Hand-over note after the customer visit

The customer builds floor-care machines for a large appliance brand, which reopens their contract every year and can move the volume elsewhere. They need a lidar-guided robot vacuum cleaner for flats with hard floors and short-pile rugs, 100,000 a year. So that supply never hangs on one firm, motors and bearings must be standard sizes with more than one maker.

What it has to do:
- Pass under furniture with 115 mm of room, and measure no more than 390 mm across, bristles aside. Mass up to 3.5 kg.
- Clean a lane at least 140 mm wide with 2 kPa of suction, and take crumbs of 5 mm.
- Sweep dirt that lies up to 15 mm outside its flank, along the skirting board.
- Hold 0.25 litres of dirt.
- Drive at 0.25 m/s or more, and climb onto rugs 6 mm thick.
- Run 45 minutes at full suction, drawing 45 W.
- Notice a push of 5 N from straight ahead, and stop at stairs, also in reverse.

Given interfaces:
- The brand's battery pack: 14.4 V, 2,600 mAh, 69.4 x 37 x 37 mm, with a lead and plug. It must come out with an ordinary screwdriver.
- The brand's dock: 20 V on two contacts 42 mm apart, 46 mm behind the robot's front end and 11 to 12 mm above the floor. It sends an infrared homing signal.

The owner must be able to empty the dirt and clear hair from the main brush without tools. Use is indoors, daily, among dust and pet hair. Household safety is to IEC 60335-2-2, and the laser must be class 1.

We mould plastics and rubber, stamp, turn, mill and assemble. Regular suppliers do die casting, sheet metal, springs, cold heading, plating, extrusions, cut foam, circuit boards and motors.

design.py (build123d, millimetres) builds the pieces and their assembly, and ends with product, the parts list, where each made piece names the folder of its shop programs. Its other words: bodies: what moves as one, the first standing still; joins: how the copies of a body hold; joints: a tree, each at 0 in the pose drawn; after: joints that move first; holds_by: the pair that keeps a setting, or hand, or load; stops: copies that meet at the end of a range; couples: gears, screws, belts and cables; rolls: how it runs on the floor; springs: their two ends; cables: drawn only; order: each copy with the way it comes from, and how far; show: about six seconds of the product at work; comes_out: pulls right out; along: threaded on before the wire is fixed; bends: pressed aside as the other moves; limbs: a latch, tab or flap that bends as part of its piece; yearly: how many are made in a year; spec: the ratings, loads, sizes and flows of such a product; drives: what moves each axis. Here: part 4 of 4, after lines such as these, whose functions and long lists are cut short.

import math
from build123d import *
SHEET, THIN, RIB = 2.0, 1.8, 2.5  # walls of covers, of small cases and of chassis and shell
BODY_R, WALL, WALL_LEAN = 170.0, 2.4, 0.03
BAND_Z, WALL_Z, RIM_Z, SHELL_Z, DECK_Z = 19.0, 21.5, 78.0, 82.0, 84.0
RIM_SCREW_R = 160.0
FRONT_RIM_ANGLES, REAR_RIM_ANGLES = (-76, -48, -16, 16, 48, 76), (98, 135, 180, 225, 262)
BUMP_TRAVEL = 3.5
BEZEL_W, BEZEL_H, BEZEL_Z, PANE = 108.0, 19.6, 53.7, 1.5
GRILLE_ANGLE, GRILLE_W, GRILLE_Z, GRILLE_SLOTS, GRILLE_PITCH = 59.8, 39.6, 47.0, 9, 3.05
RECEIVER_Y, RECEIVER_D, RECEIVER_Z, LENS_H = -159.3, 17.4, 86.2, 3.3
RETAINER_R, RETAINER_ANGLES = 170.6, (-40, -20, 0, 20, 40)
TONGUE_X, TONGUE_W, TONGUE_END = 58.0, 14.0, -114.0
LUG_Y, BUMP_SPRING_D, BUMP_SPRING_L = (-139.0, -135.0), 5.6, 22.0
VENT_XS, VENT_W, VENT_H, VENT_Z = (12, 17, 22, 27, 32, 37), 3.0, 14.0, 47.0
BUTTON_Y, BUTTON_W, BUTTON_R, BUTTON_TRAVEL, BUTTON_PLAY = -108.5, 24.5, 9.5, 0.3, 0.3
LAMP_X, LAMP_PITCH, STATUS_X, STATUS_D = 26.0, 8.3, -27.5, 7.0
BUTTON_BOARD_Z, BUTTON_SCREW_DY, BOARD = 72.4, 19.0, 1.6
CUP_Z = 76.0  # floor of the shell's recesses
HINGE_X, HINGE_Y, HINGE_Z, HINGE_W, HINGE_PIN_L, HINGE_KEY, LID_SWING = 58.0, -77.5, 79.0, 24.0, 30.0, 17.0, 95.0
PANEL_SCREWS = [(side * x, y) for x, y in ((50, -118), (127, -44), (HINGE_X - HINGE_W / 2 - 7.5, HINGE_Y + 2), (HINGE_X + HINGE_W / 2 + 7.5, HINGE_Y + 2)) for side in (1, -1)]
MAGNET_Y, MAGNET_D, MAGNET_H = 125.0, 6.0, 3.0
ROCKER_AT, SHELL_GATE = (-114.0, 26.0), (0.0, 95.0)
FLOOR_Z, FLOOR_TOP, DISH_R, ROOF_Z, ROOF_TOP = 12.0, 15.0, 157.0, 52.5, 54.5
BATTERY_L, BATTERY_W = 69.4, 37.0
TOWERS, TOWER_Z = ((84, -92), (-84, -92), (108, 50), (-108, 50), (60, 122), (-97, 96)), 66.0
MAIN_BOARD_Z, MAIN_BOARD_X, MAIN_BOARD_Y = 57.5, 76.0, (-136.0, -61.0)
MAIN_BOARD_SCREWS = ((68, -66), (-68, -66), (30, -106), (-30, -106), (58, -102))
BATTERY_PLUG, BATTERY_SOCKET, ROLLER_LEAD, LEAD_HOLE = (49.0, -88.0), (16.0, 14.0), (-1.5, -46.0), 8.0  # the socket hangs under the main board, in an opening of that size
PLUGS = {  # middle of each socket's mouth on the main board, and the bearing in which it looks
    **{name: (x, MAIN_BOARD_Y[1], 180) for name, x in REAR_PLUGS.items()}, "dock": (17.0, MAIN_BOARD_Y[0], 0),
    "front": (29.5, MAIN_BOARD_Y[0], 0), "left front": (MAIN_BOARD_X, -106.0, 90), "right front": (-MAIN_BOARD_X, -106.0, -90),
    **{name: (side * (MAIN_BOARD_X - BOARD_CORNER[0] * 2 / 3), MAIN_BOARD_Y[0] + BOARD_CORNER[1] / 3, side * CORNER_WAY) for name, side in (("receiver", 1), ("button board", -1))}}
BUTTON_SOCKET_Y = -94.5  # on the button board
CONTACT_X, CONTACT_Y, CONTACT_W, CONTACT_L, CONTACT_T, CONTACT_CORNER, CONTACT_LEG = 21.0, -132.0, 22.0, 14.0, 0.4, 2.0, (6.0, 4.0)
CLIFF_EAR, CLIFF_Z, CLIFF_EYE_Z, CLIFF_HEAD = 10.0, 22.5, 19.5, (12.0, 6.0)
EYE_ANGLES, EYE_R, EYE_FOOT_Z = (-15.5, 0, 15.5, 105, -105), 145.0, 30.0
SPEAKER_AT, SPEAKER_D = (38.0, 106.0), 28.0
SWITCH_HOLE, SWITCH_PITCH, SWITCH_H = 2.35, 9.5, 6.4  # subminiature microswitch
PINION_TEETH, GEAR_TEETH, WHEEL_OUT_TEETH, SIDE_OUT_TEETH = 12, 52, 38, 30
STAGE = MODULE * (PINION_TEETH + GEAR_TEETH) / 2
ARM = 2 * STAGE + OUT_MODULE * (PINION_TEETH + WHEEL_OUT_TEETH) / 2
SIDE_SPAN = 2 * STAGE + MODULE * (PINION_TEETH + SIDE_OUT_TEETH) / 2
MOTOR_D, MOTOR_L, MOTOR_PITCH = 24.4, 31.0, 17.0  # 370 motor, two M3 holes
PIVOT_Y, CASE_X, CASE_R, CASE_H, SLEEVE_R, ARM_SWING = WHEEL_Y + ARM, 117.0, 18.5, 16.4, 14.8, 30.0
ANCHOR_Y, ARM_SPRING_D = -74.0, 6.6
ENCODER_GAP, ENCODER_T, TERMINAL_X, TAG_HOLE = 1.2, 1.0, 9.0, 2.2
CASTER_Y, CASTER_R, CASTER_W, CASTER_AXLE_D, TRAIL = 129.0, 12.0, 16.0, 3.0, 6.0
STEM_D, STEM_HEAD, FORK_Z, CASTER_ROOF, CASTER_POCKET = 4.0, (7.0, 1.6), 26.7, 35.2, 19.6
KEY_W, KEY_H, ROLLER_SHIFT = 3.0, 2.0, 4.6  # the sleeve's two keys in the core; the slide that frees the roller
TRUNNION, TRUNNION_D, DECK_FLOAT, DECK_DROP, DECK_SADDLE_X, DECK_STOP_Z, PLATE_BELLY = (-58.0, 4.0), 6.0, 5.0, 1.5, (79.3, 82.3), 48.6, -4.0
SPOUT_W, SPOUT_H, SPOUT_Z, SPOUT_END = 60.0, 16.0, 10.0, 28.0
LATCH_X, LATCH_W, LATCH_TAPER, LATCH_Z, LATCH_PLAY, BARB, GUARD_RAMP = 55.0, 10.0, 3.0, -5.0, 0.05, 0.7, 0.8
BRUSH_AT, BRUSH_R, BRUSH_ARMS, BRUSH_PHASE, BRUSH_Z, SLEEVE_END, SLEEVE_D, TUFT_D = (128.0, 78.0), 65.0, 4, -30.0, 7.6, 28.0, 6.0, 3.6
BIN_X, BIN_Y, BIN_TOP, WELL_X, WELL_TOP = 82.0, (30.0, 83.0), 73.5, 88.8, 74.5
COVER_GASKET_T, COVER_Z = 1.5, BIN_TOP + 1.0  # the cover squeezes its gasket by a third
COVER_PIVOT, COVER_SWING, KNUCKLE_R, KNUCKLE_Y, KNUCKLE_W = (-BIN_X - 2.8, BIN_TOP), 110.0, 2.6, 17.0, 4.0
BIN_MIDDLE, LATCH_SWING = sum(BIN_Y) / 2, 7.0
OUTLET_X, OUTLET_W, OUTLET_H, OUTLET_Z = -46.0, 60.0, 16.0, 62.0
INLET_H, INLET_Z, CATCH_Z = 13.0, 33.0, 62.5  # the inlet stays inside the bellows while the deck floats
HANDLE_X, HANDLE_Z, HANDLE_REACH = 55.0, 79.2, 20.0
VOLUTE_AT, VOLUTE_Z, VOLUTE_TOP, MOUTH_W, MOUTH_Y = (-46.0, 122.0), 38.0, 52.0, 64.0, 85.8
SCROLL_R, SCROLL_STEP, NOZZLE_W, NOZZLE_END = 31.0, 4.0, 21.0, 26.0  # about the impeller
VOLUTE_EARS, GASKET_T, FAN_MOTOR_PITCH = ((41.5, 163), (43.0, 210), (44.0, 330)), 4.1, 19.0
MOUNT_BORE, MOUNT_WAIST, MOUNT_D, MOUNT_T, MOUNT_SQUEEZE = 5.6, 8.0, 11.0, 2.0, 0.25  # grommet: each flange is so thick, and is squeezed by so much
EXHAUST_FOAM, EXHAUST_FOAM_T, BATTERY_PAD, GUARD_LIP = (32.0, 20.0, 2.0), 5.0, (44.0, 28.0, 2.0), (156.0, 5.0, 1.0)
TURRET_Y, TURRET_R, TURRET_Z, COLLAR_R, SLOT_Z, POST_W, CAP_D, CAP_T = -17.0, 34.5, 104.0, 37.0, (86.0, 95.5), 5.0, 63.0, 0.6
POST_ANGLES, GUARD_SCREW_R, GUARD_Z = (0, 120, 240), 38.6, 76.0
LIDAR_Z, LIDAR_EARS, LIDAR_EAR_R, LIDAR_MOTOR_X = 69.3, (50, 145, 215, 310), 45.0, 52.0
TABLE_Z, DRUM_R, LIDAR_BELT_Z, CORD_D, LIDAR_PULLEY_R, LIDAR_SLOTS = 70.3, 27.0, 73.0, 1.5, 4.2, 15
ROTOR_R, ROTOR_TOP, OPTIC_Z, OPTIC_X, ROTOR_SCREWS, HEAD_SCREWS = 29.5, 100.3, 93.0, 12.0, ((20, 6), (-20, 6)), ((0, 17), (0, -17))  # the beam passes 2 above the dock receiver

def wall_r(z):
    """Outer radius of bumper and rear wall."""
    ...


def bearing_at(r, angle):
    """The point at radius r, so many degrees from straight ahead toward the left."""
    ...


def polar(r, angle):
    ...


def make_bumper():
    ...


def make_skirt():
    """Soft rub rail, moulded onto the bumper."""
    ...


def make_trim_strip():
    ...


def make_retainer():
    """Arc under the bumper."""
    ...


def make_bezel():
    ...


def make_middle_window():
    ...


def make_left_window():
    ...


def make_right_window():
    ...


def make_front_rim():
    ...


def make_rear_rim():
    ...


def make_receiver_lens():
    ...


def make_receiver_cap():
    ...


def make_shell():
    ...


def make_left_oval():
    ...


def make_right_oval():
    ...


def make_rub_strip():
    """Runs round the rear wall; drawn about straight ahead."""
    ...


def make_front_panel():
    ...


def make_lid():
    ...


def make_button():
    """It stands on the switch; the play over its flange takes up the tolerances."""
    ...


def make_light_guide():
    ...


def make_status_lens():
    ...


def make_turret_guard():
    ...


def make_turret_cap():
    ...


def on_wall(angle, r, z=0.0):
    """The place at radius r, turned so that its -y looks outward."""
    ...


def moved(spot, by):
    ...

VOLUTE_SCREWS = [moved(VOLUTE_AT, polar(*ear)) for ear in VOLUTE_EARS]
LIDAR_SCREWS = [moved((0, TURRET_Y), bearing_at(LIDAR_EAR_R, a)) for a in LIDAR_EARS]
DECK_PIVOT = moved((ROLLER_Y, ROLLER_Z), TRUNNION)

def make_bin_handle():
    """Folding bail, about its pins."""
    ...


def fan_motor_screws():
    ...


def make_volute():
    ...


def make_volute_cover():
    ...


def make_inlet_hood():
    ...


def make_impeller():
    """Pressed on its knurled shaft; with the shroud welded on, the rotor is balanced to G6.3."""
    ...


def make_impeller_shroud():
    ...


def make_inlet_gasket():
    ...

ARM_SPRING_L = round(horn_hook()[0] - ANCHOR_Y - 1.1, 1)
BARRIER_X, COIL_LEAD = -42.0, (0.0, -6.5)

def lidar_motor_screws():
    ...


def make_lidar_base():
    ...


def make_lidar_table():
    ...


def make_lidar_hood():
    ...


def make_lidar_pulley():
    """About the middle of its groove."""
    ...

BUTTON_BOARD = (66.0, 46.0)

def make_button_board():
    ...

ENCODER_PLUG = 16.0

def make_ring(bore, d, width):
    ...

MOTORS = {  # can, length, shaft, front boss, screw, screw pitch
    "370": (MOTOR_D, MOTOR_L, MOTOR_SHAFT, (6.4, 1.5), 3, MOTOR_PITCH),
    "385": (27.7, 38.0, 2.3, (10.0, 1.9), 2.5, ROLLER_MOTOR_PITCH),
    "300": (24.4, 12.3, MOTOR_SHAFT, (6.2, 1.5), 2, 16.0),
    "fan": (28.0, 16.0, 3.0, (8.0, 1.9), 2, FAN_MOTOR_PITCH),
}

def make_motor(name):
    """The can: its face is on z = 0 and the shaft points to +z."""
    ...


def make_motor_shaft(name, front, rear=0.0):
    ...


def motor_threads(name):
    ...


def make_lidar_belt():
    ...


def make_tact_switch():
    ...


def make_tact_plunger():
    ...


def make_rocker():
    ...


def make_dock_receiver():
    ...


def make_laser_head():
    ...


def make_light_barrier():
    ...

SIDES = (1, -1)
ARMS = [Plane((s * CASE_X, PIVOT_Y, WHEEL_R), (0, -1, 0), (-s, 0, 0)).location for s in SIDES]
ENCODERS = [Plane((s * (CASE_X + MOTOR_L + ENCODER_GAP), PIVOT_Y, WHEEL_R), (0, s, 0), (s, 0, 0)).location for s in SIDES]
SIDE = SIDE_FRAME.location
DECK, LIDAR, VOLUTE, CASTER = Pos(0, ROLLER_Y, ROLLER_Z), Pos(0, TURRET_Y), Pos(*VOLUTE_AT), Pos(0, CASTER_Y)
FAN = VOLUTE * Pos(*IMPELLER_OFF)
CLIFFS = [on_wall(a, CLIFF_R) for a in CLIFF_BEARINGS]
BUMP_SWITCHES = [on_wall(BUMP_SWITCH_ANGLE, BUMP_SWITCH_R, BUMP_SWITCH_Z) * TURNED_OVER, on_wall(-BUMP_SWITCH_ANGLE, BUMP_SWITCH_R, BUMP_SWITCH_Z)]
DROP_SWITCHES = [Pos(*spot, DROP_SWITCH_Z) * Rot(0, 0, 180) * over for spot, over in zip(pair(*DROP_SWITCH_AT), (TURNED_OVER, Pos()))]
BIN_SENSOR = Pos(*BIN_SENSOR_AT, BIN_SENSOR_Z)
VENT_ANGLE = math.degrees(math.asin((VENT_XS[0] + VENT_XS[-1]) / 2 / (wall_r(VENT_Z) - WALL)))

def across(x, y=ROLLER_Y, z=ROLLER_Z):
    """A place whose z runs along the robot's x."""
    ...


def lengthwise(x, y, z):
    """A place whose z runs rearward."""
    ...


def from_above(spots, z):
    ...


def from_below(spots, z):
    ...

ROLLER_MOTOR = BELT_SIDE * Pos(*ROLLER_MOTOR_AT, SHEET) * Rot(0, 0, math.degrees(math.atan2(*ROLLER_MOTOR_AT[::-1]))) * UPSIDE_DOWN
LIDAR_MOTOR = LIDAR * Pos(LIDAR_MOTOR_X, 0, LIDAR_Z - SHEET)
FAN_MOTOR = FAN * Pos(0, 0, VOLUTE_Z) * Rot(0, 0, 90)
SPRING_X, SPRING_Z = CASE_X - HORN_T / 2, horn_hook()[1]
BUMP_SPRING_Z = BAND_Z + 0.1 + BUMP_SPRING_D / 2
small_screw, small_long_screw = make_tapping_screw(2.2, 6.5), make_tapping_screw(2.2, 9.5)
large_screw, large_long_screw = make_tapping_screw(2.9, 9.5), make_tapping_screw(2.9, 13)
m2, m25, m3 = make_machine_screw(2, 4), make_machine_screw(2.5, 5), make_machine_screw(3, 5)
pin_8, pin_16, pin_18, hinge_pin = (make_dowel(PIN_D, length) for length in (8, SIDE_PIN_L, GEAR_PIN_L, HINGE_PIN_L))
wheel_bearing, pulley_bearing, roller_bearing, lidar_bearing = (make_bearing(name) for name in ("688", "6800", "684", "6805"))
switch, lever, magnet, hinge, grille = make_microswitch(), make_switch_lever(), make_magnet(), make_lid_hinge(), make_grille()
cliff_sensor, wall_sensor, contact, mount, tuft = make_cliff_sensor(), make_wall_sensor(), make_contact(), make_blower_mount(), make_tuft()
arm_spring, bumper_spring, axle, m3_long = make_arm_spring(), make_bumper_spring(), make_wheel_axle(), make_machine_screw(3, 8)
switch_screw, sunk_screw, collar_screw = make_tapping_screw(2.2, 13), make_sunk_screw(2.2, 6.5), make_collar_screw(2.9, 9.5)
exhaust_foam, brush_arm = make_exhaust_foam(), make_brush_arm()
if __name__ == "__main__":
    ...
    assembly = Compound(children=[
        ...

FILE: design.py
        Pos(0, BIN_MIDDLE, HANDLE_Z) * make_bin_handle(),  # Bin handle-1
        *[across(s * (HANDLE_X - 0.6) - 4, BIN_MIDDLE, HANDLE_Z) * pin_8 for s in SIDES],  # Handle pin

        VOLUTE * make_volute(),  # Volute-1
        VOLUTE * make_volute_cover(),  # Volute cover-1
        VOLUTE * make_inlet_hood(),  # Inlet hood-1
        FAN * make_impeller(),  # Impeller-1
        FAN * make_impeller_shroud(),  # Impeller shroud-1
        FAN_MOTOR * make_motor("fan"),  # Blower motor-1
        FAN_MOTOR * make_motor_shaft("fan", 11),  # Blower motor shaft-1
        *[VOLUTE * at * m2 for at in from_above(fan_motor_screws(), VOLUTE_Z + SHEET)],  # Blower motor screw
        *[at * mount for at in from_above(VOLUTE_SCREWS, VOLUTE_Z)],  # Blower mount
        *[at * collar_screw for at in from_above(VOLUTE_SCREWS, VOLUTE_Z + SHEET + MOUNT_T - MOUNT_SQUEEZE)],  # Blower screw
        lengthwise(OUTLET_X, MOUTH_Y - GASKET_T, OUTLET_Z) * make_inlet_gasket(),  # Inlet gasket-1

        LIDAR * make_lidar_base(),  # Lidar base-1
        *[at * large_screw for at in from_above(LIDAR_SCREWS, LIDAR_Z)],  # Lidar screw
        LIDAR * Pos(0, 0, LIDAR_Z - 7) * lidar_bearing[0],  # Lidar bearing inner-1
        LIDAR * Pos(0, 0, LIDAR_Z - 7) * lidar_bearing[1],  # Lidar bearing outer-1
        LIDAR * Pos(0, 0, LIDAR_Z - 9) * make_ring(7.3, 15, 8.4),  # Sending coil-1
        LIDAR * Pos(0, 0, TABLE_Z - 8) * make_ring(16, 20.7, 8),  # Receiving coil-1
        LIDAR * make_lidar_table(),  # Lidar table-1
        LIDAR * make_laser_head(),  # Laser head-1
        *[LIDAR * at * small_screw for at in from_above(HEAD_SCREWS, TABLE_Z + SHEET + 6 + BOARD)],  # Laser head screw
        LIDAR * make_lidar_hood(),  # Lidar hood-1
        *[LIDAR * at * small_screw for at in from_below(ROTOR_SCREWS, TABLE_Z + SHEET - 0.4)],  # Lidar hood screw
        LIDAR * make_light_barrier(),  # Light barrier-1
        LIDAR * Pos(BARRIER_X - 2, 0, LIDAR_Z + 1.5) * small_screw,  # Barrier screw-1
        LIDAR_MOTOR * make_motor("300"),  # Lidar motor-1
        LIDAR_MOTOR * make_motor_shaft("300", 7.7),  # Lidar motor shaft-1
        *[LIDAR * at * m2 for at in from_above(lidar_motor_screws(), LIDAR_Z)],  # Lidar motor screw
        LIDAR * Pos(LIDAR_MOTOR_X, 0, LIDAR_BELT_Z) * make_lidar_pulley(),  # Lidar pulley-1
        LIDAR * Pos(0, 0, LIDAR_BELT_Z) * make_lidar_belt(),  # Lidar belt-1
        LIDAR * make_turret_guard(),  # Turret guard-1
        *[LIDAR * at * small_screw for at in from_below([bearing_at(GUARD_SCREW_R, a) for a in POST_ANGLES], LIDAR_Z - SHEET)],  # Guard screw
        LIDAR * Pos(0, 0, TURRET_Z - CAP_T) * make_turret_cap(),  # Turret cap-1

        Location() * make_shell(),  # Upper shell-1
        *[at * large_long_screw for at in from_below(TOWERS, TOWER_Z - 2.2)],  # Shell screw
        Location() * make_rear_rim(),  # Rear rim-1
        *[at * small_screw for at in from_below([bearing_at(RIM_SCREW_R, a) for a in REAR_RIM_ANGLES], RIM_Z - SHEET)],  # Rear rim screw
        Location() * make_left_oval(),  # Left oval-1
        Location() * make_right_oval(),  # Right oval-1
        Rot(0, 0, 180) * make_rub_strip(),  # Rub strip-1
        *[Rot(0, 0, s * VENT_ANGLE) * lengthwise(0, wall_r(VENT_Z) - WALL - EXHAUST_FOAM_T, VENT_Z) * exhaust_foam for s in SIDES],  # Exhaust foam
        Pos(*ROCKER_AT, CUP_Z) * make_rocker(),  # Power switch-1
        *[Pos(0, MAGNET_Y, z) * magnet for z in (SHELL_Z - 2 * MAGNET_H - 2, SHELL_Z - MAGNET_H)],  # Magnet
        Location() * make_lid(),  # Lid-1
        *[across(s * HINGE_X, HINGE_Y, HINGE_Z) * hinge for s in SIDES],  # Lid hinge
        *[across(s * HINGE_X - HINGE_PIN_L / 2, HINGE_Y, HINGE_Z) * hinge_pin for s in SIDES],  # Hinge pin
        Location() * make_front_panel(),  # Front panel-1
        *[at * small_screw for at in from_below(PANEL_SCREWS, CUP_Z - SHEET)],  # Panel screw
        Pos(LAMP_X, BUTTON_Y, SHELL_Z) * make_light_guide(),  # Light guide-1
        Pos(STATUS_X, BUTTON_Y, SHELL_Z) * make_status_lens(),  # Status lens-1
        Pos(0, BUTTON_Y) * make_button(),  # Power button-1
        Pos(0, BUTTON_Y, BUTTON_BOARD_Z) * make_button_board(),  # Button board-1
        Pos(0, BUTTON_Y, BUTTON_BOARD_Z + BOARD) * make_tact_switch(),  # Tact switch-1
        Pos(0, BUTTON_Y, BUTTON_BOARD_Z + BOARD) * make_tact_plunger(),  # Tact plunger-1
        *[at * small_screw for at in from_below([(0, BUTTON_Y + s * BUTTON_SCREW_DY) for s in SIDES], BUTTON_BOARD_Z)],  # Button board screw

        Location() * make_bumper(),  # Bumper-1
        Location() * make_skirt(),  # Skirt-1
        Location() * make_trim_strip(),  # Trim strip-1
        Location() * make_bezel(),  # Sensor bezel-1
        Location() * make_middle_window(),  # Middle window-1
        Location() * make_left_window(),  # Left window-1
        Location() * make_right_window(),  # Right window-1
        *[Rot(0, 0, s * GRILLE_ANGLE) * grille for s in SIDES],  # Side grille
        Location() * make_front_rim(),  # Front rim-1
        *[at * small_screw for at in from_below([bearing_at(RIM_SCREW_R, a) for a in FRONT_RIM_ANGLES], RIM_Z - SHEET)],  # Front rim screw
        Pos(0, RECEIVER_Y) * make_dock_receiver(),  # Dock receiver-1
        Pos(0, RECEIVER_Y, RECEIVER_Z) * make_receiver_lens(),  # Receiver lens-1
        Pos(0, RECEIVER_Y, RECEIVER_Z + LENS_H) * make_receiver_cap(),  # Receiver cap-1
        Location() * make_retainer(),  # Bumper retainer-1
        *[at * small_screw for at in from_below([bearing_at(RETAINER_R, a) for a in RETAINER_ANGLES], BAND_Z - SHEET)],  # Retainer screw
        *[lengthwise(s * TONGUE_X, LUG_Y[1], BUMP_SPRING_Z) * bumper_spring for s in SIDES],  # Bumper spring
    ])


# ======================================================================== product

def copies(name, *numbers):
    """copies("Pin", 3) is Pin-1 to Pin-3; copies("Pin", 3, 4) is Pin-3 and Pin-4."""
    first, last = numbers if len(numbers) == 2 else (1, numbers[0])
    return [f"{name}-{k}" for k in range(first, last + 1)]


def one(*names):
    return [f"{name}-1" for name in names]


def made(material, finish, *names, **more):
    return {name: {"folder": name.lower().replace(" ", "_"), "material": material, "finish": finish, **more} for name in names}


def bought(what, *names, **more):
    return {name: {"bought": what, **more} for name in names}


def motor(name, size, what, grams):
    return {name: {"bought": what, "finish": "zinc steel", "material": "steel", "grams": grams - 1, "threads": motor_threads(size)},
            f"{name} shaft": {"bought": what, "finish": "steel", "material": "steel"}}


def tapping(d, pitch, start, length):
    return {"finish": "zinc steel", "material": "steel", "threads": [{"male": True, "d": d, "pitch": -pitch, "from": [0, 0, -start], "to": [0, 0, -length]}]}


def put(names, way=None, travel=20, **more):
    step = {"put": [names] if isinstance(names, str) else names, **more}
    return {**step, "from": [round(v, 4) for v in way], "travel": travel} if way else step


def hinge_joint(name, on, moves, at, axis, **more):
    return {"name": name, "type": "hinge", "on": on, "moves": moves, "at": list(at), "axis": list(axis), **more}


def spot(place, x=0.0, y=0.0, z=0.0):
    return list((place * Pos(x, y, z)).position)


UP, DOWN, FRONT, REAR, LEFT, RIGHT = (0, 0, 1), (0, 0, -1), (0, -1, 0), (0, 1, 0), (1, 0, 0), (-1, 0, 0)
HANDS = (("left", 1, 1), ("right", 2, -1))  # word, copy number, sign of x
BLACK, INSIDE, SILVER = "#1c1c1e plastic", "#26272a plastic", "#d9dadc paint"
WHEEL_RATIO = (GEAR_TEETH / PINION_TEETH) ** 2 * WHEEL_OUT_TEETH / PINION_TEETH


def arm_steps(hand, k, s):
    out, inward = (s, 0, 0), (-s, 0, 0)
    bearing = lambda n: [f"Wheel bearing inner-{n}", f"Wheel bearing outer-{n}"]
    return [{"group": f"{hand} tyre", "steps": [put(f"Wheel hub-{k}"), put(f"Tyre-{k}", in_place="poured")]},  # injected round the hub
            {"group": f"{hand} axle", "steps": [put(f"Wheel axle-{k}"), put(bearing(2 * k), out, 25)]},  # the outer bearing and the gear follow in the case, with the anvil on the axle's other end
            {"group": f"{hand} arm", "steps": [
                put(f"{hand.title()} gear case-1"), put(f"@{hand} axle", inward, 35), put(bearing(2 * k - 1), out), put(copies("Gear pin", 2 * k - 1, 2 * k), inward),
                put([f"Wheel motor-{k}", f"Wheel motor shaft-{k}"], out, 40), put(copies("Motor screw", 2 * k - 1, 2 * k), inward), put(f"Pinion-{k}", inward),
                put(f"First gear-{k}", inward), put(f"Second gear-{k}", inward), put(f"Wheel gear-{k}", inward), put(f"Gear cover-{k}", inward),
                put(copies("Gear case screw", 4 * k - 3, 4 * k), inward), put(f"Encoder board-{k}", out), put(f"Encoder magnet-{k}", out),
                put(f"@{hand} tyre", out), put(f"Wheel screw-{k}", out)]}]


def arm_bodies(hand, k, s):
    return {f"{hand} arm": [f"{hand.title()} gear case-1", f"Gear cover-{k}", f"Wheel motor-{k}", f"Encoder board-{k}", *copies("Gear case screw", 4 * k - 3, 4 * k),
                            *[c for name in ("Motor screw", "Gear pin", "Wheel bearing outer") for c in copies(name, 2 * k - 1, 2 * k)]],
            f"{hand} wheel": [f"Wheel gear-{k}", f"Wheel axle-{k}", f"Wheel hub-{k}", f"Tyre-{k}", f"Wheel screw-{k}", *copies("Wheel bearing inner", 2 * k - 1, 2 * k)],
            f"{hand} second gear": [f"Second gear-{k}"], f"{hand} first gear": [f"First gear-{k}"],
            f"{hand} rotor": [f"Wheel motor shaft-{k}", f"Pinion-{k}", f"Encoder magnet-{k}"]}


def arm_joins(hand, k, s):
    case = f"{hand.title()} gear case-1"
    return [*[[c, case, how] for name, how in (("Gear pin", "press"), ("Wheel bearing outer", "glue")) for c in copies(name, 2 * k - 1, 2 * k)],
            *[[c, f"Wheel axle-{k}", "press"] for c in [f"Wheel gear-{k}", *copies("Wheel bearing inner", 2 * k - 1, 2 * k)]],
            [f"Pinion-{k}", f"Wheel motor shaft-{k}", "press"], [f"Encoder magnet-{k}", f"Wheel motor shaft-{k}", "press"], [f"Encoder board-{k}", f"Wheel motor-{k}", "solder"],
            [f"Tyre-{k}", f"Wheel hub-{k}", "overmould"]]


def arm_joints(hand, k, s):
    arm = ARMS[k - 1]
    return [hinge_joint(f"{hand} arm", "frame", f"{hand} arm", spot(arm, z=-12), LEFT, range=[0, ARM_SWING], lifted=True),  # on the floor, the robot's weight holds it at 0
            *[hinge_joint(f"{hand} {name}", f"{hand} arm", f"{hand} {name}", spot(arm, x, 0, z), LEFT)
              for name, x, z in (("wheel", ARM, -2), ("second gear", 2 * STAGE, 10), ("first gear", STAGE, 6), ("rotor", 0, -10))]]


def gear_train(joints, gears, counts):
    """Couples from the output back to the motor."""
    return [{"follows": joints[k + 1], "drive": joints[k], "ratio": -count / PINION_TEETH, "between": [gears[k + 1], gears[k]]} for k, count in enumerate(counts)]


def lead(d, colour, *corners, off="frame", onto="frame", free=0):
    """A cable along straight runs, bent at each corner. It goes from the body off to the body onto."""
    points = [Vector(corner) for corner in corners]
    ways = [(b - a).normalized() for a, b in zip(points, points[1:])]
    through = [(points[0], ways[0])]
    for corner, into, out in zip(points[1:], ways, ways[1:]):
        setback = CABLE_BEND * d * math.tan(math.radians(into.get_angle(out)) / 2)
        through += [(corner - into * setback, into), (corner + out * setback, out)]
    through.append((points[-1], ways[-1]))
    held = len(through) - 1 - 2 * free
    return {"d": d, "finish": f"{colour} plastic", "through": [[off if k < held else onto, [round(v, 2) for v in at], [round(v, 3) for v in way]] for k, (at, way) in enumerate(through)]}

def plug(name, aside, run):
    """The first run out of a socket of the main board."""
    x, y, way = PLUGS[name]
    start = moved((x, y), polar(aside, way))
    return (*start, PLUG_Z), (*moved(start, bearing_at(run, way)), PLUG_Z)


def sensor_leads(hand, k, s):
    top, eye = PLUG_Z, on_wall(s * EYE_ANGLES[3], EYE_R, BEZEL_Z)
    nose, flank, tail = (spot(at, z=CLIFF_Z + 5) for at in CLIFFS[k - 1::2])
    return [
        lead(1.6, "white", *plug(f"{hand} rear", -2 * s, 18), (s * 84, -36, top - 4), (s * 84, 19, top - 4), (s * 143, 19, top - 6), (s * 143, flank[1], top - 6), (*flank[:2], top - 17), flank),
        lead(1.6, "blue", *plug(f"{hand} rear", 0, 21), (s * 81.5, -34, top - 2), (s * 81.5, 20, top - 2), (s * 100, 23, top - 4), (s * 108, 33, BEZEL_Z), spot(eye, y=12), spot(eye, y=-4.5)),
        lead(1.6, "white", *plug(f"{hand} front", -2 * s, 22), (*nose[:2], top - 12), nose),
        lead(1.2, "white", *plug(f"{hand} rear", 2 * s, 24), (s * 79.5, -32, top + 6), (s * 79.5, 21, top + 6), (s * 94, 23, top + 9), (s * 94, 89, top + 11.3), (*tail[:2], top + 11.3), tail),
    ]


def to_switch(place, pole, run):
    """The last run to a microswitch's common tag, or its middle one."""
    return [spot(place, 4 * (pole - 1), 6 + back, SWITCH_H / 2) for back in (run, 0)]


def side_leads(hand, k, s, pole):
    """One of the two leads of a wheel's motor and encoder, of its drop switch and of a bump switch."""
    top, drop = PLUG_Z + 3, to_switch(DROP_SWITCHES[k - 1], pole, 13 + pole)
    socket = spot(ENCODERS[k - 1], -s * pole * 1.5, ENCODER_PLUG, ENCODER_T + 2)
    return [
        lead(1.8, "grey", *plug(f"{hand} wheel", -s * pole * 2, 12 - pole), (s * (88 + pole), -38 - pole, PLUG_Z), (s * (88 + pole), 15 - pole, top), (socket[0], 15 - pole, top + pole),
             (*socket[:2], top + pole), socket, onto=f"{hand} arm", free=1),
        lead(1.0, "yellow", *plug(f"{hand} rear", -s * (4.6 + 0.6 * pole), 13 + pole), (s * 66, *drop[0][1:]), *drop),
        lead(1.0, "yellow", *plug(f"{hand} front", s * (3 + pole), 5 - pole), *to_switch(BUMP_SWITCHES[k - 1], pole, 8)),
    ]


def battery_lead(colour, pole):
    """From the pack's end, in a loop through the plug's bay, up into the socket."""
    (x, y), z = BATTERY_PLUG, 36 + 2 * pole
    return lead(1.6, colour, (BATTERY_L / 2, -100, z), (59 - 2 * pole, -100, z), (59 - 2 * pole, -100, 19 + 2 * pole), (59 - 2 * pole, y + 9, 19 + 2 * pole), (x - 2 * pole - 6, y + 9, 19 + 2 * pole),
                (x - 4 * pole, y, 34), (x - 4 * pole, y, MAIN_BOARD_Z - 6))


def pair_leads(colour, s):
    """The red or the black lead of battery, dock contacts, power switch, four motors, speaker, bin sensor and laser head."""
    top, low, tab = PLUG_Z, PLUG_Z - 3 + 0.6 * s, CONTACT_Y - CONTACT_L / 2 - 2
    brush, roller = spot(SIDE, s * TERMINAL_X, 0, -MOTOR_L - 2.4), spot(ROLLER_MOTOR, s * TERMINAL_X, 0, -MOTORS["385"][1] - 3.2)
    return [
        battery_lead(colour, s),
        lead(1.4, colour, *plug("dock", s, 10), (17 + s, -146, 42), (14 + 5 * s, tab + 3, 25 + 7 * s), (s * CONTACT_X, tab, 25), (s * CONTACT_X, tab, FLOOR_TOP + CONTACT_T)),
        lead(1.6, colour, plug("switch", 2 * s, -PLUG_DEPTH)[1], plug("switch", 2 * s, 19 + s)[1], (-32, -36 + s, top + 3), (-75 + s, -31 + s, top + 3), (-75 + s, 17 + s, top + 5), (-98 + s, 21, top + 3),
             (-98 + s, 80 + s, top + 3), (-120, 80 + s, top - 2), (ROCKER_AT[0] + 3.5 * s - 8, 46, top - 2), (ROCKER_AT[0] + 3.5 * s, 38, top - 2), (ROCKER_AT[0] + 3.5 * s, ROCKER_AT[1] + 2.4, top - 2)),
        lead(1.4, colour, *plug("roller", s, 15), (ROLLER_LEAD[0] - s, ROLLER_LEAD[1], roller[2] + 4), (roller[0] + 14, *roller[1:]), roller, onto="deck", free=1),
        lead(1.2, colour, *plug("side brush", 2 + 0.8 * s, 10), (28 - s, -48, top), (28 - s, -36 + s, top + 2), (76 - s, -33 + s, top + 2), (76 - s, 16, top + 2), (96 - s, 23, top + 2), (96 - s, 66, top + 2),
             (brush[0], 86, brush[2]), (brush[0], brush[1] - 1, brush[2])),
        lead(1.5, colour, *plug("blower", 2 * s, 23), (-78, -33, top - 4 + s), (-78, 17, top - 4 + s), (-94, 24, top - 4 + s), (-94, 56, top - 4 + s), (-94, 86, 28 + s), (-70, 96, 28 + s),
             (-70, spot(FAN)[1], 28 + s), spot(FAN, -MOTORS["fan"][0] / 2, 0, 28 + s)),
        lead(1.0, colour, *plug("speaker", s, 24), (73, -34, low), (73, 18, low), (93.5, 23, low), (93.5, 91.5, low), (SPEAKER_AT[0] + 14, 91.5, 45 + s), (SPEAKER_AT[0] - 3 * s, SPEAKER_AT[1], 34),
             (SPEAKER_AT[0] - 3 * s, SPEAKER_AT[1], FLOOR_TOP + 6.5)),
        lead(1.0, colour, *plug("lidar", s - 5, 14), (27, -34, 56.5 + 0.6 * s), (27, TURRET_Y, 58 + 0.6 * s), spot(LIDAR_MOTOR, -MOTOR_D / 2, 0, -9.3 + 0.6 * s)),
        lead(1.0, colour, *plug("right rear", s - 4, 6), (-42, -47, top + s), spot(BIN_SENSOR, 2 * s, -48, 0), spot(BIN_SENSOR, 2 * s, -22, 0), spot(BIN_SENSOR, 2 * s, -8, 10), spot(BIN_SENSOR, 2 * s, 6, 10)),
        lead(0.6, colour, spot(LIDAR, 0, 8 * s, TABLE_Z - 0.7), spot(LIDAR, 0, 1.8 * s, TABLE_Z - 0.7), spot(LIDAR, 0, 1.8 * s, TABLE_Z + SHEET + 6), off="lidar", onto="lidar"),
    ]


CABLE_BEND, PLUG_Z, PLUG_DEPTH = 3.6, MAIN_BOARD_Z + BOARD + 2.4, 5.0  # the power plugs go so deep into their sockets
EYES = [on_wall(a, EYE_R + 7.5, BEZEL_Z + 2) for a in EYE_ANGLES[:3]]
BUTTON_PLUG_Z = BUTTON_BOARD_Z + BOARD + 1.5
CABLES = [
    *[cable for hand in HANDS for cable in sensor_leads(*hand) + side_leads(*hand, 1) + side_leads(*hand, -1)], *pair_leads("red", 1), *pair_leads("black", -1),
    battery_lead("white", 0),
    lead(1.2, "orange", *plug("lidar", 0, 10), (6, -40, ROOF_TOP + 0.8), spot(LIDAR, *COIL_LEAD, ROOF_TOP + 0.8), spot(LIDAR, *COIL_LEAD, LIDAR_Z - 9)),
    lead(1.2, "white", *plug("lidar", 4, 20), (-34, -39, 56), spot(LIDAR, -34, 0, 58), spot(LIDAR, -34, 0, LIDAR_Z - 2)),
    lead(1.2, "blue", *plug("front", -5, 5), spot(EYES[2], -17), spot(EYES[2], -7)),
    lead(1.2, "blue", *plug("front", -2, 5), spot(EYES[1], 27.5), spot(EYES[1], 7)),
    lead(1.2, "blue", *plug("front", 1, 7), (-12, -143, PLUG_Z), spot(EYES[0], 17), spot(EYES[0], 7)),
    lead(1.2, "violet", *plug("receiver", 0, 9), (74, -133, 68), (62, -142, 70), (20, -156, 66), (0, RECEIVER_Y, 66), (0, RECEIVER_Y, RIM_Z + 2), onto="bumper", free=1),
    *[lead(1.0, "grey", (-BUTTON_BOARD[0] / 2, BUTTON_SOCKET_Y + s, BUTTON_PLUG_Z), (-46, BUTTON_SOCKET_Y + s, BUTTON_PLUG_Z), (-60, BUTTON_SOCKET_Y + s, 70 + s), (-100 + s, -102, 70 + s), (-86, -124, 69 + s),
           *plug("button board", 2 * s, 12)[::-1]) for s in SIDES],
]

product = {
    "name": "Lidar robot vacuum cleaner",
    "yearly": 100000,
    "pieces": {
        **made("PC-ABS V0", INSIDE, "Chassis"),
        **made("ABS", BLACK, "Upper shell", "Bumper", "Bumper retainer", "Side grille", "Bottom cover"),
        **made("PC-ABS", BLACK, "Sensor bezel"),
        **made("ABS", "#2d2d2e plastic", "Front panel", "Receiver cap"),
        **made("PC-ABS", "#3b3f48 plastic", "Lid", "Lid hinge"),
        **made("ABS", SILVER, "Front rim", "Rear rim", "Power button"),
        **made("ABS", "chrome", "Trim strip"),
        **made("TPE", "#27292d plastic", "Skirt"),
        **made("rubber EPDM", "black rubber", "Rub strip", "Brush arm", "Guard lip"),
        **made("PC", "#34302f plastic", "Middle window", "Left window", "Right window"),
        **made("PC", "#74777a plastic", "Left oval", "Right oval", "Light guide", "Status lens"),
        **made("PC", "clear", "Receiver lens", "Bin"),
        **made("PC-ABS", "#15181b plastic", "Turret guard", "Lidar hood"),
        **made("aluminium 5052-H32", "#555b61 anodised aluminium", "Turret cap"),
        **made("ABS", INSIDE, "Side gear cover", "Brush housing", "Belt cover", "Volute", "Volute cover", "Inlet hood"),
        **made("PA6-GF30", "#3a3c40 plastic", "Left wheel housing", "Right wheel housing", "Left gear case", "Right gear case", "Gear cover", "Motor plate", "End plate", "Lidar base", "Lidar table"),
        **made("acetal (POM)", "white plastic", "First gear", "Wheel gear", "Brush gear", "Roller pulley"),
        **made("PA6", "#e8e2cf plastic", "Second gear"),
        **made("acetal (POM)", BLACK, "Brush hub", "Caster fork", "Roller cap"),
        **made("PA6", BLACK, "Caster roller", "Side gear case"),
        **made("ABS", "#8d9094 plastic", "Wheel hub", "Brush guard", "Roller core", "Bin cover"),
        **made("PC", "#8d9094 plastic", "Bin handle"),
        **made("PA6-GF30", "#e6e4dc plastic", "Impeller", "Impeller shroud"),
        **made("TPE", "black rubber", "Tyre"),
        **made("silicone", "#e2621b rubber", "Roller sleeve"),
        **made("silicone", "#55585c rubber", "Bellows"),
        **made("foam", "#2a2a2a foam", "Inlet gasket", "Filter gasket", "Cover gasket", "Exhaust foam", "Battery pad"),
        **made("felt", "grey felt", "Felt washer"),
        **made("brass C360", "brass", "Pinion", "Lidar pulley"),
        **made("brass C260", "nickel", "Charging contact", set=True),
        **made("cold-heading steel C10C", "zinc steel", "Caster stem"),
        **made("cold-heading steel C10C", "blackened steel", "Wheel axle"),
        **made("spring steel", "steel", "Arm spring", "Bumper spring"),
        **made("FR4", "green", "Main board", "Button board", "Encoder board"),
        **bought("TAPPING 2.2x6.5", "Cliff screw", "Sensor screw", "Board screw", "Gear case screw", "Brush screw", "End plate screw", "Laser head screw", "Lidar hood screw",
                 "Barrier screw", "Guard screw", "Rear rim screw", "Panel screw", "Button board screw", "Front rim screw", "Retainer screw"),
        **bought("TAPPING 2.2x9.5", "Belt cover screw"),
        **bought("TAPPING 2.2x13", "Switch screw"),
        **bought("TAPPING 2.9x9.5", "Housing screw", "Lidar screw"),
        **bought("countersunk tapping screw ISO 7050 2.2x6.5", "Bottom screw", **tapping(2.2, 0.8, 1.2, 6.5)),
        **bought("tapping screw with collar DIN 968 2.9x9.5", "Blower screw", **tapping(2.9, 1.1, 0, 9.5)),
        **bought("TAPPING 2.9x13", "Shell screw", "Side gearbox screw"),
        # All machine screws have a locking patch, which isn't drawn
        **bought("ISO7045 M3x8", "Wheel screw"),
        **bought("ISO7045 M3x5", "Motor screw"),
        **bought("ISO7045 M2.5x5", "Roller motor screw"),
        **bought("ISO7045 M2x4", "Blower motor screw", "Lidar motor screw"),
        **bought("ISO2338 2x18", "Gear pin"),
        **bought("ISO2338 2x16", "Side gear pin"),
        **bought("ISO2338 3x22", "Caster axle"),
        # Three raised grooves, which lie within the piece that is pressed on, make these pins grip in plastic; they aren't drawn
        **bought("grooved pin ISO 8745 2x8", "Handle pin", "Cover pin", finish="steel", material="steel"),
        **bought("grooved pin ISO 8742 2x30", "Hinge pin", finish="steel", material="steel"),
        **bought("ORING 3.2x0.7", "Grip ring"),
        **bought("rubber isolation grommet 5.6 x 8 x 11 for a plate of 2", "Blower mount", finish="black rubber", material="rubber EPDM"),
        **bought("BEARING 688", "Wheel bearing inner", "Wheel bearing outer"),
        **bought("BEARING 6800", "Pulley bearing inner", "Pulley bearing outer"),
        **bought("BEARING 684", "Roller bearing inner", "Roller bearing outer"),
        **bought("BEARING 6805", "Lidar bearing inner", "Lidar bearing outer"),
        **bought("MAGNET 6x3", "Magnet", "Bin magnet"),
        **bought("SWITCH rocker", "Power switch"),
        **motor("Wheel motor", "370", "DC motor 370 with rear shaft, 14.4 V 2.5 W 5100 rpm", 55),
        **motor("Brush motor", "370", "DC motor 370, 14.4 V 1 W 6000 rpm", 50),
        **motor("Roller motor", "385", "DC motor 385, 14.4 V 8 W 6500 rpm", 82),
        **motor("Lidar motor", "300", "DC motor 300, 5 V 0.3 W 1700 rpm", 22),
        # The knurl on the end of the blower motor's shaft bites into the impeller's hub; it isn't drawn
        **motor("Blower motor", "fan", "open-frame brushless blower motor with knurled shaft, driver and speed output, 14.4 V 26 W 20000 rpm", 68),
        **bought("lithium-ion battery pack 4S1P 14.4 V 2600 mAh 10 A with protection board, thermistor, lead and keyed 3-way VH plug", "Battery", finish="#e0492a plastic", material="PVC", grams=200),
        **bought("subminiature microswitch 30 V 1 A with lever", "Microswitch", finish="black plastic", material="PBT", grams=1.5),
        **bought("subminiature microswitch 30 V 1 A with lever", "Microswitch lever", finish="stainless steel", material="stainless spring steel 301", grams=0.2, flexible=True),  # it turns in its switch
        **bought("reed switch on bracket, 30 V 0.1 A", "Bin sensor", finish="black plastic", material="PBT", grams=1.2),
        **bought("tact switch 6 x 6 x 4.5, 2.5 N", "Tact switch", "Tact plunger", finish="black plastic", material="PA6"),
        **bought("infrared cliff sensor in holder, 3.3 V", "Cliff sensor", finish="#30272b plastic", material="PC", grams=2),
        **bought("infrared obstacle and docking sensor on bracket, 3.3 V", "Obstacle sensor", finish="black plastic", material="PC", grams=3),
        **bought("all-round infrared receiver 38 kHz, 3.3 V", "Dock receiver", finish="black plastic", material="PC", grams=1),
        **bought("slotted light barrier, 3.3 V", "Light barrier", finish="black plastic", material="PC", grams=0.6),
        **bought("laser triangulation head, class 1, 785 nm, 5 V 1 W", "Laser head", finish="black plastic", material="PC", grams=32),
        **bought("wireless power coil with driver and data receiver, 5 V 1.5 W", "Sending coil", finish="copper", material="copper", grams=5),
        **bought("wireless power coil with rectifier and data emitter, 5 V 1 W", "Receiving coil", finish="copper", material="copper", grams=5),
        **bought("plastic-bonded ferrite encoder magnet 14 x 2.5, 8 poles", "Encoder magnet", finish="#3b3b3b plastic", material="ferrite", grams=1.6),
        **bought("speaker 28 mm 8 ohm 1 W", "Speaker", finish="black plastic", material="steel", grams=7),
        **bought("timing pulley 1.5GT, 12 teeth, bore 2.3", "Motor pulley", finish="brass", material="brass", grams=0.8),
        **bought("timing belt 1.5GT 135 x 4", "Roller belt", finish="black rubber", material="rubber", grams=0.6),
        **bought("round drive belt 65 x 1.5", "Lidar belt", finish="black rubber", material="rubber", grams=0.4),
        **bought("pleated HEPA filter with mesh, 62 x 56.5 x 10", "Filter", finish="white plastic", material="PET", grams=16),
        **bought("nylon bristle tuft 3.6 x 55", "Tuft", finish="#121212 plastic", material="PA6", grams=0.6),
    },
    "bodies": {
        "frame": ["Chassis-1"],
        **{name: parts for hand in HANDS for name, parts in arm_bodies(*hand).items()},
        "caster": one("Caster fork", "Caster axle", "Caster stem", "Grip ring"), "caster roller": one("Caster roller"),
        "side brush": [*one("Brush gear", "Brush hub", "Brush screw", "Felt washer"), *copies("Tuft", BRUSH_ARMS), *copies("Brush arm", BRUSH_ARMS)],
        "side second gear": ["First gear-4"], "side first gear": ["First gear-3"], "side rotor": ["Brush motor shaft-1", "Pinion-3"],
        "deck": [*one("Brush housing", "Motor plate", "Belt cover", "End plate", "Roller motor", "Roller belt", "Pulley bearing outer", "Roller bearing outer", "Roller cap", "Brush guard", "Guard lip", "Bellows"),
                 *copies("Belt cover screw", 3), *copies("End plate screw", 3), *copies("Roller motor screw", 2)],
        "roller": one("Roller core", "Roller sleeve", "Roller pulley", "Pulley bearing inner", "Roller bearing inner"),
        "roller rotor": one("Roller motor shaft", "Motor pulley"),
        "impeller": one("Impeller", "Impeller shroud", "Blower motor shaft"),
        "lidar": [*one("Lidar table", "Lidar hood", "Laser head", "Receiving coil", "Lidar bearing inner"), *copies("Laser head screw", 2), *copies("Lidar hood screw", 2)],
        "lidar rotor": one("Lidar motor shaft", "Lidar pulley"),
        "bumper": [*one("Bumper", "Skirt", "Trim strip", "Sensor bezel", "Middle window", "Left window", "Right window", "Front rim", "Dock receiver", "Receiver lens", "Receiver cap", "Bumper retainer"),
                   *copies("Side grille", 2), *copies("Front rim screw", len(FRONT_RIM_ANGLES)), *copies("Retainer screw", len(RETAINER_ANGLES))],
        "lid": ["Lid-1", "Magnet-2", *copies("Lid hinge", 2), *copies("Hinge pin", 2)],
        "bin": one("Bin", "Filter", "Filter gasket"), "bin cover": [*one("Bin cover", "Cover gasket", "Bin magnet"), *copies("Cover pin", 2)],
        "handle": ["Bin handle-1", *copies("Handle pin", 2)],
        "button": one("Power button", "Tact plunger"),
    },
    "joins": [
        *[join for hand in HANDS for join in arm_joins(*hand)],
        *[[f"{a}-1", f"{b}-1", how] for a, b, how in (
            ("Speaker", "Chassis", "glue"), ("Battery pad", "Chassis", "glue"), ("Caster stem", "Caster fork", "press"), ("Caster axle", "Caster fork", "press"),
            ("Grip ring", "Caster stem", "snap"),
            ("Pulley bearing outer", "Motor plate", "glue"), ("Pulley bearing inner", "Roller pulley", "press"), ("Roller bearing outer", "Roller cap", "press"),
            ("Roller bearing inner", "Roller core", "press"), ("Roller sleeve", "Roller core", "press"), ("Motor pulley", "Roller motor shaft", "press"),
            ("Brush guard", "Brush housing", "snap"), ("Guard lip", "Brush guard", "glue"), ("Bellows", "Brush housing", "press"), ("Cover gasket", "Bin cover", "glue"), ("Bin magnet", "Bin cover", "glue"),
            ("Impeller", "Blower motor shaft", "press"), ("Impeller shroud", "Impeller", "weld"), ("Volute cover", "Volute", "weld"), ("Inlet hood", "Volute cover", "weld"),
            ("Inlet gasket", "Inlet hood", "glue"), ("Filter gasket", "Filter", "glue"),
            ("Lidar bearing outer", "Lidar base", "glue"), ("Lidar bearing inner", "Lidar table", "glue"), ("Sending coil", "Lidar base", "glue"), ("Receiving coil", "Lidar table", "glue"),
            ("Lidar pulley", "Lidar motor shaft", "press"), ("Turret cap", "Turret guard", "glue"),
            ("Left oval", "Upper shell", "glue"), ("Right oval", "Upper shell", "glue"), ("Rub strip", "Upper shell", "glue"), ("Power switch", "Upper shell", "snap"), ("Magnet", "Upper shell", "glue"), ("Light guide", "Front panel", "glue"),
            ("Status lens", "Front panel", "glue"), ("Tact switch", "Button board", "solder"),
            ("Skirt", "Bumper", "overmould"), ("Trim strip", "Bumper", "glue"), ("Sensor bezel", "Bumper", "weld"), ("Middle window", "Sensor bezel", "glue"),
            ("Left window", "Sensor bezel", "glue"), ("Right window", "Sensor bezel", "glue"), ("Dock receiver", "Front rim", "glue"), ("Receiver lens", "Front rim", "glue"),
            ("Receiver cap", "Receiver lens", "glue"))],
        *[[c, f"{to}-1", how] for name, count, to, how in (
            ("Charging contact", 2, "Chassis", "stake"),  # its tabs are folded over the floor
            ("Tuft", BRUSH_ARMS, "Brush hub", "press"),  # punched in round a wire anchor
            ("Side gear pin", 2, "Side gear case", "press"), ("Handle pin", 2, "Bin handle", "press"), ("Cover pin", 2, "Bin cover", "press"), ("Exhaust foam", 2, "Upper shell", "glue"),
            ("Lid hinge", 2, "Lid", "weld"), ("Side grille", 2, "Bumper", "weld"), ("Blower mount", 3, "Volute", "snap")) for c in copies(name, count)],
        *[[arm, tuft, "press"] for arm, tuft in zip(copies("Brush arm", BRUSH_ARMS), copies("Tuft", BRUSH_ARMS))],
        ["Pinion-3", "Brush motor shaft-1", "press"], ["Magnet-2", "Lid-1", "glue"], ["Hinge pin-1", "Lid hinge-1", "press"], ["Hinge pin-2", "Lid hinge-2", "press"],
    ],
    "joints": [
        *[joint for hand in HANDS for joint in arm_joints(*hand)],
        hinge_joint("caster swivel", "frame", "caster", spot(CASTER, z=FORK_Z + 4), UP),
        hinge_joint("caster roller", "caster", "caster roller", spot(CASTER, 0, TRAIL, CASTER_R), LEFT),
        *[hinge_joint(name, "frame", name, spot(SIDE, x, 0, z), UP) for name, x, z in (("side brush", SIDE_SPAN, 19), ("side second gear", 2 * STAGE, 10), ("side first gear", STAGE, 6), ("side rotor", 0, -10))],
        hinge_joint("deck float", "frame", "deck", (0, *DECK_PIVOT), LEFT, range=[-DECK_DROP, DECK_FLOAT], holds_by="load", lifted=True),  # its weight lays it on its skids, and the floor lifts it
        hinge_joint("roller", "deck", "roller", spot(DECK), LEFT),
        hinge_joint("roller rotor", "deck", "roller rotor", spot(ROLLER_MOTOR, z=-10), LEFT),
        hinge_joint("impeller", "frame", "impeller", spot(FAN_MOTOR, z=-5), UP),
        hinge_joint("lidar", "frame", "lidar", spot(LIDAR, z=LIDAR_Z - 3.5), UP),
        hinge_joint("lidar rotor", "frame", "lidar rotor", spot(LIDAR_MOTOR, z=-5), UP),
        {"name": "bumper", "type": "slide", "on": "frame", "moves": "bumper", "at": [0, LUG_Y[0], BUMP_SPRING_Z], "axis": list(REAR), "range": [0, BUMP_TRAVEL]},  # a glancing blow also turns it a little about one lug
        hinge_joint("lid", "frame", "lid", (0, HINGE_Y, HINGE_Z), LEFT, range=[0, LID_SWING], holds_by="hand"),  # two magnets keep it shut, and open it leans on its stop
        {"name": "bin", "type": "slide", "on": "frame", "moves": "bin", "at": [0, BIN_MIDDLE, FLOOR_TOP + 20], "axis": list(UP), "range": [0, 75], "comes_out": True, "holds_by": "hand", "after": {"lid": LID_SWING}},
        hinge_joint("bin cover", "bin", "bin cover", (COVER_PIVOT[0], BIN_MIDDLE, BIN_TOP), FRONT, range=[0, COVER_SWING], holds_by=one("Bin cover", "Bin"),
                    after={"lid": LID_SWING, "bin": 75, "bin latch": LATCH_SWING}),
        hinge_joint("handle", "bin cover", "handle", (0, BIN_MIDDLE, HANDLE_Z), LEFT, range=[0, 180], holds_by="hand", after={"lid": LID_SWING}),
        {"name": "button", "type": "slide", "on": "frame", "moves": "button", "at": [0, BUTTON_Y, SHELL_Z], "axis": list(DOWN), "range": [-BUTTON_PLAY, BUTTON_TRAVEL],
         "holds_by": one("Tact plunger", "Tact switch")},  # it lies loose on the plunger, and the switch's dome carries both
    ],
    "limbs": [{"name": "bin latch", "of": "Bin cover-1", "box": [[BIN_X - 1.5, BIN_MIDDLE - LATCH_W, CATCH_Z - 8], [WELL_X, BIN_MIDDLE + LATCH_W, COVER_Z - 0.2]],
               "at": [BIN_X + 1, BIN_MIDDLE, COVER_Z], "axis": list(FRONT), "range": [0, LATCH_SWING], "after": {"lid": LID_SWING, "bin": 75}}],
    "stops": [
        *[{"joint": f"{hand} arm", "at": at, "between": one(f"{hand.title()} gear case", f"{hand.title()} wheel housing")} for hand, k, s in HANDS for at in (0, ARM_SWING)],
        *[{"joint": joint, "at": at, "between": one(a, b)} for joint, at, a, b in (
            ("deck float", -DECK_DROP, "End plate", "Bottom cover"), ("deck float", DECK_FLOAT, "Brush housing", "Chassis"), ("bumper", 0, "Bumper retainer", "Chassis"),
            ("bumper", BUMP_TRAVEL, "Bumper retainer", "Chassis"), ("lid", 0, "Lid", "Upper shell"), ("lid", LID_SWING, "Lid hinge", "Front panel"), ("bin", 0, "Bin", "Chassis"), ("bin cover", COVER_SWING, "Bin cover", "Bin"),
            ("handle", 0, "Bin handle", "Bin cover"), ("handle", 180, "Bin handle", "Bin cover"), ("button", -BUTTON_PLAY, "Power button", "Front panel"), ("button", BUTTON_TRAVEL, "Tact plunger", "Tact switch"))],
    ],
    "couples": [
        *[couple for hand, k, s in HANDS for couple in gear_train([f"{hand} {name}" for name in ("wheel", "second gear", "first gear", "rotor")],
                                                                  [f"{name}-{k}" for name in ("Wheel gear", "Second gear", "First gear", "Pinion")], (WHEEL_OUT_TEETH, GEAR_TEETH, GEAR_TEETH))],
        *gear_train(["side brush", "side second gear", "side first gear", "side rotor"], ["Brush gear-1", "First gear-4", "First gear-3", "Pinion-3"], (SIDE_OUT_TEETH, GEAR_TEETH, GEAR_TEETH)),
        {"follows": "roller rotor", "drive": "roller", "between": one("Motor pulley", "Roller pulley"), "belt": "Roller belt-1"},
        {"follows": "lidar rotor", "drive": "lidar", "between": one("Lidar pulley", "Lidar table"), "belt": "Lidar belt-1"},
    ],
    "drives": [
        *[{"joint": f"{hand} wheel", "by": [f"Wheel motor-{k}", f"Wheel motor shaft-{k}"], "rated": 0.2, "peak": 0.55, "speed": round(5100 * 6 / WHEEL_RATIO)} for hand, k, s in HANDS],
        {"joint": "roller", "by": one("Roller motor", "Roller motor shaft"), "rated": 0.05, "peak": 0.1, "speed": 7800},
        {"joint": "side brush", "by": one("Brush motor", "Brush motor shaft"), "rated": 0.03, "peak": 0.05, "speed": 770},
        {"joint": "impeller", "by": one("Blower motor", "Blower motor shaft"), "rated": 0.01, "peak": 0.02, "speed": 120000},
        {"joint": "lidar", "by": one("Lidar motor", "Lidar motor shaft"), "rated": 0.004, "peak": 0.01, "speed": 1800},
    ],
    "springs": [
        *[{"copy": f"Arm spring-{k}", "from": ["frame", [s * SPRING_X, ANCHOR_Y, SPRING_Z]], "to": [f"{hand} arm", [s * SPRING_X, ANCHOR_Y + ARM_SPRING_L, SPRING_Z]]} for hand, k, s in HANDS],
        *[{"copy": f"Bumper spring-{k}", "from": ["bumper", [s * TONGUE_X, LUG_Y[1], BUMP_SPRING_Z]], "to": ["frame", [s * TONGUE_X, LUG_Y[1] + BUMP_SPRING_L, BUMP_SPRING_Z]]} for hand, k, s in HANDS],
    ],
    "bends": [*[[f"Microswitch lever-{k}", "Bumper-1"] for k in (1, 2)], ["Microswitch lever-3", "Left gear case-1"], ["Microswitch lever-4", "Right gear case-1"],
              one("Bellows", "Bin"), one("Inlet gasket", "Bin"), one("Cover gasket", "Bin")],
    "rolls": {"along": list(FRONT), "wheels": [["left wheel", "Tyre-1"], ["right wheel", "Tyre-2"], ["caster roller", "Caster roller-1"]]},
    # Rails: 14.4 V, 3.5 A and 7 A at the peak, from the battery's 10 A plug through an 8 A fuse and the power switch; 5 V, 2 A from a step-down converter,
    #   which battery or dock feeds; 3.3 V, 0.8 A from a regulator; 20 V from the dock's contacts into a charger that starts by itself,
    #   trickles a flat pack, charges at 0.6 A, holds 16.8 V and watches the thermistor.
    # Wheel motors: an H-bridge of 3.6 A each, limited to 0.64 A, which the gears bear; their encoders: timer inputs; in the two grey cables of each arm.
    # Roller and side brush motors: a low-side transistor with shunt and diode each; red and black wires.
    # Blower: 14.4 V on two pins a pole, with the speed command in the red cable and the speed output in the black one.
    # Lidar: motor on 5 V by a transistor; sending coil with switched 5 V and serial data (orange), and from the receiving coil to the laser head; light barrier (white).
    # Cliff sensors (white) and obstacle sensors (blue): 3.3 V, a pulsed emitter line and an analogue input each. Dock receiver (violet): a timer input.
    # Bump and drop switches (yellow) and bin sensor: inputs with pull-ups. Speaker: amplifier on 5 V. Button board: two grey flat cables, for supply and signals.
    # There are no brakes and no stop button; the power switch cuts all drives, and a watchdog resets the controller, which lets their inputs fall.
    # The leads to battery, power switch, button board and receiver are long enough to be plugged with the pack, the top or the bumper held off.
    "cables": CABLES,
    "order": [
        *[group for hand in HANDS for group in arm_steps(*hand)],
        {"group": "side motor", "steps": [put("Side gear cover-1"), put(one("Brush motor", "Brush motor shaft"), UP), put(copies("Motor screw", 5, 6), DOWN), put("Pinion-3", DOWN)]},
        {"group": "side gearbox", "steps": [put("Side gear case-1"), put(copies("Side gear pin", 2), UP), put("Brush gear-1", UP, 30), put("First gear-4", UP), put("First gear-3", UP), put("@side motor", UP)]},
        {"group": "side brush", "steps": [
            put("Brush hub-1"), *[put(f"{name}-{k + 1}", (*polar(1, BRUSH_PHASE + 360 * k / BRUSH_ARMS), 0), 25) for name in ("Brush arm", "Tuft") for k in range(BRUSH_ARMS)]]},
        {"group": "caster", "steps": [put("Caster fork-1"), put("Caster stem-1", DOWN, 65), put("Grip ring-1", UP), put("Caster roller-1", DOWN, 30), put("Caster axle-1", LEFT, 30)]},
        {"group": "belt drive", "steps": [
            put("Motor plate-1"), put(one("Pulley bearing inner", "Pulley bearing outer"), RIGHT), put(one("Roller motor", "Roller motor shaft"), LEFT), put(copies("Roller motor screw", 2), RIGHT),
            put("Roller pulley-1", RIGHT), put("Motor pulley-1", RIGHT), put("Roller belt-1", in_place="wound"),  # an endless belt, rolled onto its pulleys
            put("Belt cover-1", RIGHT)]},
        {"group": "roller cap", "steps": [put("Roller cap-1"), put(one("Roller bearing inner", "Roller bearing outer"), RIGHT)]},
        {"group": "roller", "steps": [put("Roller core-1"), put("Roller sleeve-1", LEFT, 170), put("@roller cap", LEFT)]},
        {"group": "guard", "steps": [put("Brush guard-1"), put("Guard lip-1", DOWN)]},
        {"group": "deck", "steps": [
            put("Brush housing-1"), put("@belt drive", RIGHT, 60), put(copies("Belt cover screw", 3), RIGHT), put("End plate-1", LEFT), put(copies("End plate screw", 3), LEFT),
            put("Bellows-1", REAR)]},
        {"group": "blower", "steps": [
            put("Volute-1"), put(copies("Blower mount", 3), UP), put(one("Blower motor", "Blower motor shaft"), DOWN), put(copies("Blower motor screw", 2), UP), put("Impeller-1", UP), put("Impeller shroud-1", UP),
            put("Volute cover-1", UP), put("Inlet hood-1", UP), put("Inlet gasket-1", FRONT)]},
        {"group": "lidar rotor", "steps": [
            put("Lidar table-1"), put("Receiving coil-1", DOWN), put("Laser head-1", UP), put(copies("Laser head screw", 2), UP), put("Lidar hood-1", UP, 30), put(copies("Lidar hood screw", 2), DOWN)]},
        {"group": "lidar", "steps": [
            put("Lidar base-1"), put("Sending coil-1", UP), put(one("Lidar bearing inner", "Lidar bearing outer"), UP), put(one("Lidar motor", "Lidar motor shaft"), DOWN),
            put(copies("Lidar motor screw", 2), UP), put("Lidar pulley-1", UP), put("Light barrier-1", UP), put("Barrier screw-1", UP), put("@lidar rotor", UP),
            put("Lidar belt-1", in_place="wound"),  # an endless belt, stretched over the rotor
            put("Turret guard-1", UP, 40), put(copies("Guard screw", 3), DOWN), put("Turret cap-1", UP)]},
        {"group": "bin cover", "steps": [put("Bin cover-1"), put("Cover gasket-1", DOWN), put("Bin magnet-1", UP), put("Bin handle-1", UP), put("Handle pin-1", LEFT), put("Handle pin-2", RIGHT)]},
        {"group": "filter", "steps": [put("Filter-1"), put("Filter gasket-1", REAR)]},
        {"group": "bin", "steps": [put("Bin-1"), put("@filter", UP, 60), put("@bin cover", UP), put("Cover pin-1", REAR), put("Cover pin-2", FRONT)]},
        {"group": "lid", "steps": [put("Lid-1"), put(["Magnet-2", *copies("Lid hinge", 2)], DOWN), put("Hinge pin-1", LEFT), put("Hinge pin-2", RIGHT)]},
        {"group": "panel", "steps": [put("Front panel-1"), put(one("Light guide", "Status lens"), DOWN)]},
        {"group": "button board", "steps": [put("Button board-1"), put(one("Tact switch", "Tact plunger"), UP)]},
        {"group": "top", "steps": [
            put("Upper shell-1"), put("Left oval-1", RIGHT), put("Right oval-1", LEFT), put("Rub strip-1", REAR), put(copies("Exhaust foam", 2), FRONT), put("Magnet-1", DOWN),
            put("Power switch-1", UP, 30), put("Rear rim-1", UP), put(copies("Rear rim screw", len(REAR_RIM_ANGLES)), DOWN), put("@lid", UP), put("@panel", UP),
            put(copies("Panel screw", len(PANEL_SCREWS)), DOWN), put("Power button-1", DOWN), put("@button board", DOWN), put(copies("Button board screw", 2), DOWN)]},
        {"group": "bezel", "steps": [put("Sensor bezel-1"), put(one("Middle window", "Left window", "Right window"), REAR)]},
        {"group": "front rim", "steps": [put("Front rim-1"), put("Dock receiver-1", UP), put("Receiver lens-1", UP), put("Receiver cap-1", UP)]},
        {"group": "bumper", "steps": [
            put("Bumper-1"), put("Skirt-1", in_place="poured"),  # injected onto the bumper
            put("Trim strip-1", FRONT), put("@bezel", REAR), *[put(f"Side grille-{k}", (*bearing_at(1, s * GRILLE_ANGLE), 0)) for hand, k, s in HANDS],
            put("@front rim", UP), put(copies("Front rim screw", len(FRONT_RIM_ANGLES)), DOWN)]},
        put("Chassis-1"), put(copies("Charging contact", 2), DOWN), put([*copies("Cliff sensor", len(CLIFFS)), "Speaker-1"], UP, 70), put(copies("Cliff screw", len(CLIFFS)), UP, 70),
        put([*copies("Obstacle sensor", 5), "Bin sensor-1"], UP, 50), put(copies("Sensor screw", 6), UP, 50),
        *[put([f"Microswitch-{k}", f"Microswitch lever-{k}"], UP, 50) for k in (1, 2)], put(copies("Switch screw", 2), UP, 50),
        put("@left arm", UP, 80), put("@right arm", UP, 80), put(one("Left wheel housing", "Right wheel housing"), UP, 50), put(copies("Housing screw", 6), UP, 60),
        *[put([f"Microswitch-{k}", f"Microswitch lever-{k}"], UP) for k in (3, 4)], put(copies("Switch screw", 3, 4), UP), put(copies("Arm spring", 2), UP),
        put("@side gearbox", UP, 80), put(copies("Side gearbox screw", 2), UP, 60), put("@blower", UP, 60), put(copies("Blower screw", 3), UP, 50),

        put("@lidar", UP, 30), put(copies("Lidar screw", 4), UP, 50), put("Main board-1", UP, 60), put(copies("Board screw", len(MAIN_BOARD_SCREWS)), UP, 30),
        put("@deck", DOWN, 60), put("Battery pad-1", DOWN, 60), put("Battery-1", DOWN, 60), put("Bottom cover-1", DOWN), put(copies("Bottom screw", 4), DOWN),
        put("@roller", path=[[ROLLER_SHIFT, 0, 0], [0, 0, -45]]), put("@guard", DOWN), put("@bin", UP, 100), put("@top", UP, 90), put(copies("Shell screw", len(TOWERS)), DOWN, 80),
        put("@caster", DOWN, 65), put("Felt washer-1", DOWN), put("@side brush", DOWN), put("Brush screw-1", DOWN),
        put("@bumper", FRONT, 170), put(copies("Bumper spring", 2), DOWN), put("Bumper retainer-1", DOWN), put(copies("Retainer screw", len(RETAINER_ANGLES)), DOWN),
    ],
    "show": [
        {"move": {"button": BUTTON_TRAVEL}, "seconds": 0.3},
        {"move": {"button": 0, "lidar": 360, "impeller": 720}, "seconds": 0.7},
        {"move": {"roll": 300, "lidar": 1800, "side brush": -1080, "roller": 2160, "impeller": 4320}, "seconds": 2.4, "steady": True},
        {"move": {"bumper": BUMP_TRAVEL, "deck float": DECK_FLOAT, "lidar": 1980}, "seconds": 0.3},
        {"move": {"roll": 200, "bumper": 0, "deck float": 0, "lidar": 2520, "side brush": -1440, "roller": 2880}, "seconds": 0.9},
        {"move": {"lid": LID_SWING}, "seconds": 0.8},
        {"move": {"handle": 90}, "seconds": 0.4},
        {"move": {"bin": 75}, "seconds": 0.8},
    ],
    "spec": {"size": [None, None, TURRET_Z], "grams": 3000, "volts": 14.4, "watts": 45, "run_hours": 0.75,
             "flows": [{"of": "air", "bar": 0.02, "in": spot(DECK, 0, SPOUT_END - 4, SPOUT_Z), "out": spot(FAN, SCROLL_R, NOZZLE_END - 3, VOLUTE_Z + 8), "bore": 8}]},
}
